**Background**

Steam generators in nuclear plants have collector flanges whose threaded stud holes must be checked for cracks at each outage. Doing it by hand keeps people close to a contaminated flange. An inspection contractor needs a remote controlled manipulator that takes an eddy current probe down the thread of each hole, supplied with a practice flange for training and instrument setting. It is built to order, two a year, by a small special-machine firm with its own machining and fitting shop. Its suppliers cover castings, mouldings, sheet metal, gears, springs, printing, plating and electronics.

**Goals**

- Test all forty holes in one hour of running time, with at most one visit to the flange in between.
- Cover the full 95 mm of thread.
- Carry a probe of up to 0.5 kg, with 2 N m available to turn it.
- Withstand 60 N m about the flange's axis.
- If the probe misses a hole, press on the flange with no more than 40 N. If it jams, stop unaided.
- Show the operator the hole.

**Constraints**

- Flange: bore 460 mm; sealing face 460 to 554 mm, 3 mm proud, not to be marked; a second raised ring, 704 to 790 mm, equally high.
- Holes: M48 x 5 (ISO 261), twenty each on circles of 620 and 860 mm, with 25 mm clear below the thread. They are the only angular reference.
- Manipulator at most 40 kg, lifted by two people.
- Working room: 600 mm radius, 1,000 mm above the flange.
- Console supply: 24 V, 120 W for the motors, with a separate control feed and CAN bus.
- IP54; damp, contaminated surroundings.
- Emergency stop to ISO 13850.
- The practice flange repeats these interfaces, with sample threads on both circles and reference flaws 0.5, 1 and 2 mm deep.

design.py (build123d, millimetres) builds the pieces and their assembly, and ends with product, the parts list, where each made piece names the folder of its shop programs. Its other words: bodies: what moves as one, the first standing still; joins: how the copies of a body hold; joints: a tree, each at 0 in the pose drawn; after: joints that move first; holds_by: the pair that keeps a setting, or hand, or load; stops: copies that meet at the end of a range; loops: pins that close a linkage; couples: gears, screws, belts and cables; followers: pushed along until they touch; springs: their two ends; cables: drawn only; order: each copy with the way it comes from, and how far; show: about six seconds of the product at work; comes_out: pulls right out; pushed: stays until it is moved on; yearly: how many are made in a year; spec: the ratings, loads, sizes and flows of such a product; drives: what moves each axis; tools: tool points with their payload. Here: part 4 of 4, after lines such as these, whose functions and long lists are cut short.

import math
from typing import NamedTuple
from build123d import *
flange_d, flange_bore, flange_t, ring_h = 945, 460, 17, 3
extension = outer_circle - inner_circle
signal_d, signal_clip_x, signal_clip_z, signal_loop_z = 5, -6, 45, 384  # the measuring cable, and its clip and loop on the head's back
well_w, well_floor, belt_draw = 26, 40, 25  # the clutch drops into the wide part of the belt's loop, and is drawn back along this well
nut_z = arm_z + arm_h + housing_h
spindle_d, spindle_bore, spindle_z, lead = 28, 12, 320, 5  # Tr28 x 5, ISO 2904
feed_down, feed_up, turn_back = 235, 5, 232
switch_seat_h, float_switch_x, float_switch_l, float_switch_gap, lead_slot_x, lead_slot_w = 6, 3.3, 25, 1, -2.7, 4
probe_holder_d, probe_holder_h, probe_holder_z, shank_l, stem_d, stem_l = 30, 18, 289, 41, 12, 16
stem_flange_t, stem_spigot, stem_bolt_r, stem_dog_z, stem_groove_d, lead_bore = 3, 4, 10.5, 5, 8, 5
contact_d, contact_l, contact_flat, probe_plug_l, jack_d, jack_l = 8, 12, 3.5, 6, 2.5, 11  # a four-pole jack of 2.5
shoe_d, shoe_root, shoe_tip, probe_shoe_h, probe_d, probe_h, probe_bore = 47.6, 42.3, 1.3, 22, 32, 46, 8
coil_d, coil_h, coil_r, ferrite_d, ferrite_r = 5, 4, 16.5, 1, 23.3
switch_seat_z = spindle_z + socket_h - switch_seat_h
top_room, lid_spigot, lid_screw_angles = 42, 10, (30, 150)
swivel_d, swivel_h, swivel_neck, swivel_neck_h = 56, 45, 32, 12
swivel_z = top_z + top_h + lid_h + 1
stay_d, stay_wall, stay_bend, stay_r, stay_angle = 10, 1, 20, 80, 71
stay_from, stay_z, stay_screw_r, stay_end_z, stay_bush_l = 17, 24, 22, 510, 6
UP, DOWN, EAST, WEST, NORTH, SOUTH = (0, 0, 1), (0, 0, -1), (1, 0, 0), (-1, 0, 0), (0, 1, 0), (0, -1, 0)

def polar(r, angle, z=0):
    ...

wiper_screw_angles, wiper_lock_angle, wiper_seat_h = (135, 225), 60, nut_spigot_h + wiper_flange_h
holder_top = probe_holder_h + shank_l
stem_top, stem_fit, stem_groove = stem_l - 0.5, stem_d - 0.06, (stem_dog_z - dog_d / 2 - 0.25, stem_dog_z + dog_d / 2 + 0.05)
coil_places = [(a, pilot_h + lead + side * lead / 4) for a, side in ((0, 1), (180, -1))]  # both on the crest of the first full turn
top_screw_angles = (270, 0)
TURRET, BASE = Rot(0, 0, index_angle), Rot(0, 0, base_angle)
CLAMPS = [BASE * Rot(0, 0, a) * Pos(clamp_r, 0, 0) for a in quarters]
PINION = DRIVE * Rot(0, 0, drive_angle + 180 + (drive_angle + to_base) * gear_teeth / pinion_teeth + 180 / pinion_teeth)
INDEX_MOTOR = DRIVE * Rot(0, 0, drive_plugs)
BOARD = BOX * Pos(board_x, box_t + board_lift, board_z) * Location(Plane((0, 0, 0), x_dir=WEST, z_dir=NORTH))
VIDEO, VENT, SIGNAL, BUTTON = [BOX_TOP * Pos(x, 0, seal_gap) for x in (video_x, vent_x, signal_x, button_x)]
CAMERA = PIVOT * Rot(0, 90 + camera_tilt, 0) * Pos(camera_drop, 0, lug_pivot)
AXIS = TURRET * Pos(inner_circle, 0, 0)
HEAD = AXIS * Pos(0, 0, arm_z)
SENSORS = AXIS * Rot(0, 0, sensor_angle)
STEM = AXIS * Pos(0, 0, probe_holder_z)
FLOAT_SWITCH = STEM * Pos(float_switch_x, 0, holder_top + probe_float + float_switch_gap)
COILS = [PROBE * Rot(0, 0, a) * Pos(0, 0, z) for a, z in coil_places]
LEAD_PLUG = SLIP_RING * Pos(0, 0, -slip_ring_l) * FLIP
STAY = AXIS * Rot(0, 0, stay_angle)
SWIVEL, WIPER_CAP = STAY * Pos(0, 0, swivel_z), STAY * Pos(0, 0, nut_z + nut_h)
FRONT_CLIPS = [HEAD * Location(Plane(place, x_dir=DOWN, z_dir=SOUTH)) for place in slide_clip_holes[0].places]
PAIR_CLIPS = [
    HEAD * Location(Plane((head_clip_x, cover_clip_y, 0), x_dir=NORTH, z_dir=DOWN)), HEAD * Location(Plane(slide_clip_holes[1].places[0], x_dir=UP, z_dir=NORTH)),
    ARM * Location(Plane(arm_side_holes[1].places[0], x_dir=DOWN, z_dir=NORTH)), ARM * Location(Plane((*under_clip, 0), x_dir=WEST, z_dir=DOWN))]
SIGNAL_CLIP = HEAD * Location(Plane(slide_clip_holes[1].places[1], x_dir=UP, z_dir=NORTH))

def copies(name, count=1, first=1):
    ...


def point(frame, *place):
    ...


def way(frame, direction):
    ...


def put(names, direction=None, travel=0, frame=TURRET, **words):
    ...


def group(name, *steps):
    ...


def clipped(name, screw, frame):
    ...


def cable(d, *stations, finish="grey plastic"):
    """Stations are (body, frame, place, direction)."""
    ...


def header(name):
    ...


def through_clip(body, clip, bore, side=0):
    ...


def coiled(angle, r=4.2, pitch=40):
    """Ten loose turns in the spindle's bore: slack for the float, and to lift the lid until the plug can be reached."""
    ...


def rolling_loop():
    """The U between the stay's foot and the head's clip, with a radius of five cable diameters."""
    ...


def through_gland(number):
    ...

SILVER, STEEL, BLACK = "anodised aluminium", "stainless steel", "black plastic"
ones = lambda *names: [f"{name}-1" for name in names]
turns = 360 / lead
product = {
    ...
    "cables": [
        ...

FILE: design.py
        *[cable(0.8, ("probe", c, (coil_r, y, 0), WEST), ("probe", c, (6, y, 0), WEST), ("probe", c, (1, y, 6), UP),
                ("probe", c, (1, y, probe_h + stem_flange_t + stem_top - probe_plug_l - z), UP), finish="copper") for c, (_, z) in zip(COILS, coil_places) for y in (-0.6, 0.6)],
        cable(3, ("holder", STEM, (0, 0, stem_l + contact_l), UP), ("holder", STEM, (-0.9, 0, holder_top), UP), ("spindle", AXIS, (lead_slot_x, 0, switch_seat_z), UP),
              ("spindle", AXIS, (lead_slot_x, 0, switch_seat_z + 14), UP), *coiled(180), ("spindle", LEAD_PLUG, (-1.2, 0, 20), DOWN), finish=BLACK),
        cable(2, ("spindle", FLOAT_SWITCH, (0, 0, float_switch_l), UP), *coiled(0), ("spindle", LEAD_PLUG, (1.6, 0, 20), DOWN), finish=BLACK),
        cable(signal_d, ("swivel", SWIVEL, (12, 0, stay_z), EAST), ("swivel", SWIVEL, (stay_r - stay_bend, 0, stay_z), EAST), ("swivel", SWIVEL, (stay_r, 0, stay_z - stay_bend), DOWN),
              ("swivel", STAY, (stay_r, 0, stay_end_z - stay_bush_l), DOWN), *rolling_loop(), *through_clip("head", SIGNAL_CLIP, signal_d),
              ("head", HEAD, (-16, 62, 66), (-0.2, 1, 0)), ("head", HEAD, (-42, 135, 20), (-0.6, 0.7, -0.7)), ("turret", TURRET, (215, 165, 328), WEST),
              ("turret", TURRET, (168, 112, 358), (-0.5, -0.8, 0.4)), *through_gland(8), ("turret", BOARD, (-40, 10, 34), (1, -0.8, 0)), header("J13")),
        cable(4, ("turret", SIGNAL, (0, 0, -12), DOWN), ("turret", BOARD, (-10, 30, 42), (0.4, -1, 0)), header("J14"), finish=BLACK)],
    "order": [
        put(copies("Test sleeve", 4)), put("Practice flange-1", UP, 30),
        *[group(f"clamp {k}", put(f"Foot block-{k}"), put(f"Jaw-{k}", UP, 60), put(f"Jaw tyre-{k}", DOWN, 25),
                put(f"Draw washer-{k}", EAST, 12, c), put(f"Draw spring-{k}", EAST, 12, c), put(f"Draw screw-{k}", EAST, 50, c)) for k, c in enumerate(CLAMPS, 1)],
        group("hub", put("Hub-1"), put(ones("Index bearing inner ring", "Index bearing outer ring"), DOWN, 25), put("Inner clamp ring-1", DOWN, 10),
              put(copies("Clamp ring screw", 6), DOWN, 20), put("Hub dowel-1", UP, 30)),
        group("drum", put("Drum-1"), put("V-ring-1", DOWN, 15), put("Stop peg-1", DOWN, 35), put("Peg screw-1", UP, 20),
              put("Home switch-1", UP, 35), put("Home switch nut-1", UP, 30)),
        group("index drive", put("Drive flange-1"), put(ones("Index gearhead", "Index motor", "Index shaft"), UP, 30), put(copies("Index drive screw", 4), DOWN, 30),
              put("Shaft key-1", EAST, 5, PINION), put("Pinion-1", DOWN, 35), put("Shaft washer-1", DOWN, 20), put("Shaft screw-1", DOWN, 25)),
        group("box", put("Junction box-1"), put(copies("Board standoff", 4) + copies("Box stud", 4), NORTH, 80),
              put(copies("Corner seal", 4), in_place="poured"), put("Grommet-1", DOWN, 8),
              put(copies("Gland seal", 5), SOUTH, 5), put(copies("Gland", 5), SOUTH, 12), put(copies("Gland nut", 5), NORTH, 80),
              put(copies("Gland seal", 3, 6), EAST, 5), put(copies("Gland", 3, 6), EAST, 12), put(copies("Gland nut", 3, 6), path=[way(TURRET, (-12, 0, 0)), way(TURRET, (0, 70, 0))]),
              put([*ones("Socket gasket", "Video socket seal", "Stop button seal"), *copies("Gland seal", 2, 9)], UP, 10),
              put(ones("Supply socket", "Video socket", "Vent", "Signal socket", "Stop button"), UP, 35),
              put([*copies("Socket screw", 2), "Gland nut-9", *ones("Video socket nut", "Signal socket nut", "Stop button nut")], path=[(0, 0, -32), way(TURRET, (0, 70, 0))])),
        group("box lid", put("Box lid-1"), put("Box gasket-1", SOUTH, 10)),
        group("sleeve", put("Drive sleeve-1"), put("Drive key-1", path=[way(TURRET, (0, -8, 0)), (0, 0, 60)]), put("Lower wiper-1", DOWN, 8),
              put(ones("Sleeve bearing inner ring", "Sleeve bearing outer ring"), DOWN, 15), put("Bearing spacer-1", UP, 60),
              put(["Sleeve bearing inner ring-2", "Sleeve bearing outer ring-2"], UP, 45)),

        group("nose", put("Nose-1"), put("Ring pin-1", DOWN, 15), put("Nose ring-1", DOWN, 15), put("Nose bar-1", SOUTH, 15), put(copies("Nose screw", 2), SOUTH, 20), put("Nose bar-2", NORTH, 15),
              put(copies("Nose screw", 2, 3), NORTH, 20), put("Bottom cover-1", UP, 10), put(copies("Bar screw", 4), UP, 25)),
        group("probe drive", put("Motor plate-1"), put(ones("Probe gearhead", "Probe motor", "Probe shaft"), UP, 30), put(copies("Probe drive screw", 4), DOWN, 30),
              put("Shaft key-2", EAST, 10), put(ones("Clutch hub", "Clutch pulley"), DOWN, 30), put("Shaft washer-2", DOWN, 15), put("Shaft screw-2", DOWN, 25)),
        group("nut housing", put("Nut housing-1"), put("Deck seal-1", WEST, 5), put("Sensor post-1", UP, 45), put(copies("Sensor post screw", 2), DOWN, 20)),
        group("spindle", put("Spindle-1"), put("Feed nut-1", UP, 380, lead=lead, at=point(AXIS, 0, 0, nut_z)), put("@nut housing", DOWN, 170),
              put(copies("Feed nut screw", 4), DOWN, 65), put("Wiper-1", UP, 320, lead=lead, at=point(AXIS, 0, 0, nut_z))),
        group("float switch", put("Switch seat-1"), put("Float switch-1", UP, 25)),
        group("holder", put("Probe holder-1"), put("Probe socket-1", DOWN, 35), put("Probe socket screw-1", NORTH, 15), put("Float magnet-1", UP, 5)),
        group("probe", put("Probe-1"), put("Coil-1", EAST, 10), put("Coil-2", WEST, 10), put(copies("Potting", 2), in_place="poured"),
              put("Drive pin spring-1", UP, 30), put("Drive pin-1", UP, 15), put("Probe stem-1", UP, 10), put(copies("Stem screw", 3), UP, 30), put("Probe plug-1", UP, 15)),
        group("slip ring", put("Sleeve lid-1"), put(ones("Slip ring housing", "Slip ring shaft"), DOWN, 40), put(copies("Slip ring screw", 3), DOWN, 60), put("Lead plug-1", DOWN, 12)),
        group("swivel", put("Swivel cap-1"), put("Stay-1", EAST, 15, STAY), put("Stay screw-1", DOWN, 25), put("Stay bush-1", DOWN, 12)),
        group("head", put("Slide-1"), put("Drain wick-1", DOWN, 20), put("@sleeve", DOWN, 70), put("@nose", DOWN, 10), put(copies("Bottom cover screw", 4), DOWN, 20),
              put("Large pulley-1", UP, 30), put("Pulley screw-1", EAST, 30),
              put("Belt-1", UP, 25), put("@probe drive", path=[way(TURRET, (belt_draw, 0, 0)), (0, 0, 35)]), put(copies("Deck screw", 4), UP, 15),
              put("@spindle", UP, 280), put(copies("Deck screw", 4, 5), UP, 15), put("Wiper cap-1", UP, 320),
              *[put(f"Wiper cap screw-{k}", polar(1, a), 12, STAY) for k, a in enumerate(wiper_screw_angles, 1)], put("Wiper lock screw-1", polar(1, wiper_lock_angle), 12, STAY),
              put("End cap-1", EAST, 20), put(copies("End cap screw", 2), SOUTH, 25), put(copies("End cap screw", 2, 3), NORTH, 25), put("Grip-1", EAST, 12),
              put("Stop collar-1", DOWN, 215), put("@float switch", DOWN, 265), put("Float spring-1", DOWN, 250), put("@holder", DOWN, 230),
              put("Dog screw-1", EAST, 15), put("Dog screw-2", WEST, 15), put("Sensor block-1", DOWN, 10), put(copies("Sensor block screw", 2), DOWN, 35),
              put("@probe", DOWN, 190), put("Probe screw-1", EAST, 12), put(copies("Spindle switch", 2), EAST, 30, SENSORS), put(copies("Switch nut", 2), EAST, 36, SENSORS),
              put("Top sleeve-1", UP, 45), *[put(f"Top sleeve screw-{k}", polar(1, a), 16) for k, a in enumerate(top_screw_angles, 1)],
              put("@slip ring", UP, 85), *[put(f"Sleeve lid screw-{k}", polar(1, a), 14) for k, a in enumerate(lid_screw_angles, 1)],
              put("@swivel", path=[(0, 0, 40), way(STAY, (80, 0, 0))]), put("Swivel cap screw-1", EAST, 14, STAY), put("Swivel plug-1", UP, 42), put("Swivel cover-1", UP, 15),
              *clipped("Signal clip-1", 7, SIGNAL_CLIP),
              *[step for k, clip in enumerate(FRONT_CLIPS, 1) for step in clipped(f"Lead clip-{k}", k, clip)],
              *[step for k, clip in enumerate(PAIR_CLIPS[:2], 1) for step in clipped(f"Pair clip-{k}", k + 2, clip)]),
        group("camera", put("Camera-1"), put("Camera lug-2", DOWN, 10, CAMERA), put(copies("Lug screw", 2, 3), DOWN, 30, CAMERA), put("Camera plug-1", EAST, 12, CAMERA)),
        group("arm", put("Arm-1"), put("Arm cover-1", UP, 10), put(copies("Arm cover screw", 12), UP, 15), put("Camera lug-1", DOWN, 10), put(copies("Lug screw", 2), DOWN, 30),
              put("@head", EAST, 240), put("Slide stop-1", DOWN, 15), put("Clamp stud-1", SOUTH, 15), put("Clamp knob-1", SOUTH, 22),
              *[step for k, clip in enumerate(PAIR_CLIPS[2:], 3) for step in clipped(f"Pair clip-{k}", k + 2, clip)],
              put("@camera", SOUTH, 40), put("Pivot washer-1", SOUTH, 5), put("Pivot screw-1", SOUTH, 30), put("Pivot washer-2", NORTH, 12), put("Pivot nut-1", NORTH, 12)),
        group("manipulator", put("Base plate-1"), put(copies("Centring post", 4), DOWN, 10), put(copies("Post screw", 4), UP, 30), put(copies("Handle", 4), UP, 10),
              put(copies("Handle screw", 8), DOWN, 30), *[put(f"@clamp {k}", DOWN, 10) for k in range(1, 5)], put(copies("Foot screw", 16), DOWN, 40),
              put(copies("Shoe", 4), DOWN, 30), put(copies("Shoe screw", 8), DOWN, 25), put(copies("Lock block", 4), UP, 10), put(copies("Lock block screw", 8), UP, 30),
              put(copies("Lock stud", 4), UP, 35), put(copies("Lock knob", 4), UP, 20), put(ones("Gear dowel", "Stop pin", "Home flag"), UP, 20),
              put("Stop ring-1", UP, 15), put("Index gear-1", UP, 20), put("@hub", UP, 30), put("Outer clamp ring-1", UP, 30), put(copies("Gear screw", 6), UP, 40),
              put("@drum", UP, 60), put("Column-1", UP, 20), put(copies("Column screw", 6), DOWN, 70), put("Base cover-1", DOWN, 10), put(copies("Base cover screw", 3), DOWN, 15),
              put("@index drive", path=[(0, 0, 60), way(TURRET, (-220, -40, 0))]), put(copies("Drive flange screw", 2), UP, 15),
              put(copies("Arm dowel", 2), UP, 20), put("Plug holder-1", SOUTH, 10), put(copies("Plug holder screw", 2), SOUTH, 60), put("Setting plug-1", UP, 45),
              put("@box", NORTH, 30), put(copies("Box sealing washer", 4), NORTH, 80), put(copies("Box screw", 4), NORTH, 90),
              put("Junction board-1", NORTH, 70), put(copies("Board screw", 4), NORTH, 75),
              put(copies("Lid spacer", 4), NORTH, 80), put("@box lid", NORTH, 10), put(copies("Lid sealing washer", 4), NORTH, 5), put(copies("Lid screw", 4), NORTH, 15),
              put("@arm", UP, 100), put("Arm washer-1", UP, 10), put("Star knob-1", UP, 100),
              put(copies("Motor plug", 2), WEST, 15, INDEX_MOTOR), put(copies("Motor plug", 2, 3), WEST, 15)),
        put("@manipulator", UP, 40)],
    "show": [
        {"move": {"index": -54}, "seconds": 1.5},
        {"move": {"probe turn": -turn_back * turns}, "seconds": 2.5, "steady": True},
        {"move": {"probe turn": 0}, "seconds": 2, "steady": True},
        {"move": {"radius clamp": 360}, "seconds": 0.3},
        {"move": {"radius": extension}, "seconds": 1},
        {"move": {"index": -144}, "seconds": 1.5}],
    "spec": {"size": [flange_d, flange_d, swivel_z + swivel_h], "grams": 110000, "volts": 24, "watts": 120, "ip": 54,
             "loads": [{"joint": "index", "newton_metres": 60}, {"joint": "probe turn", "newton_metres": 2}]},
}
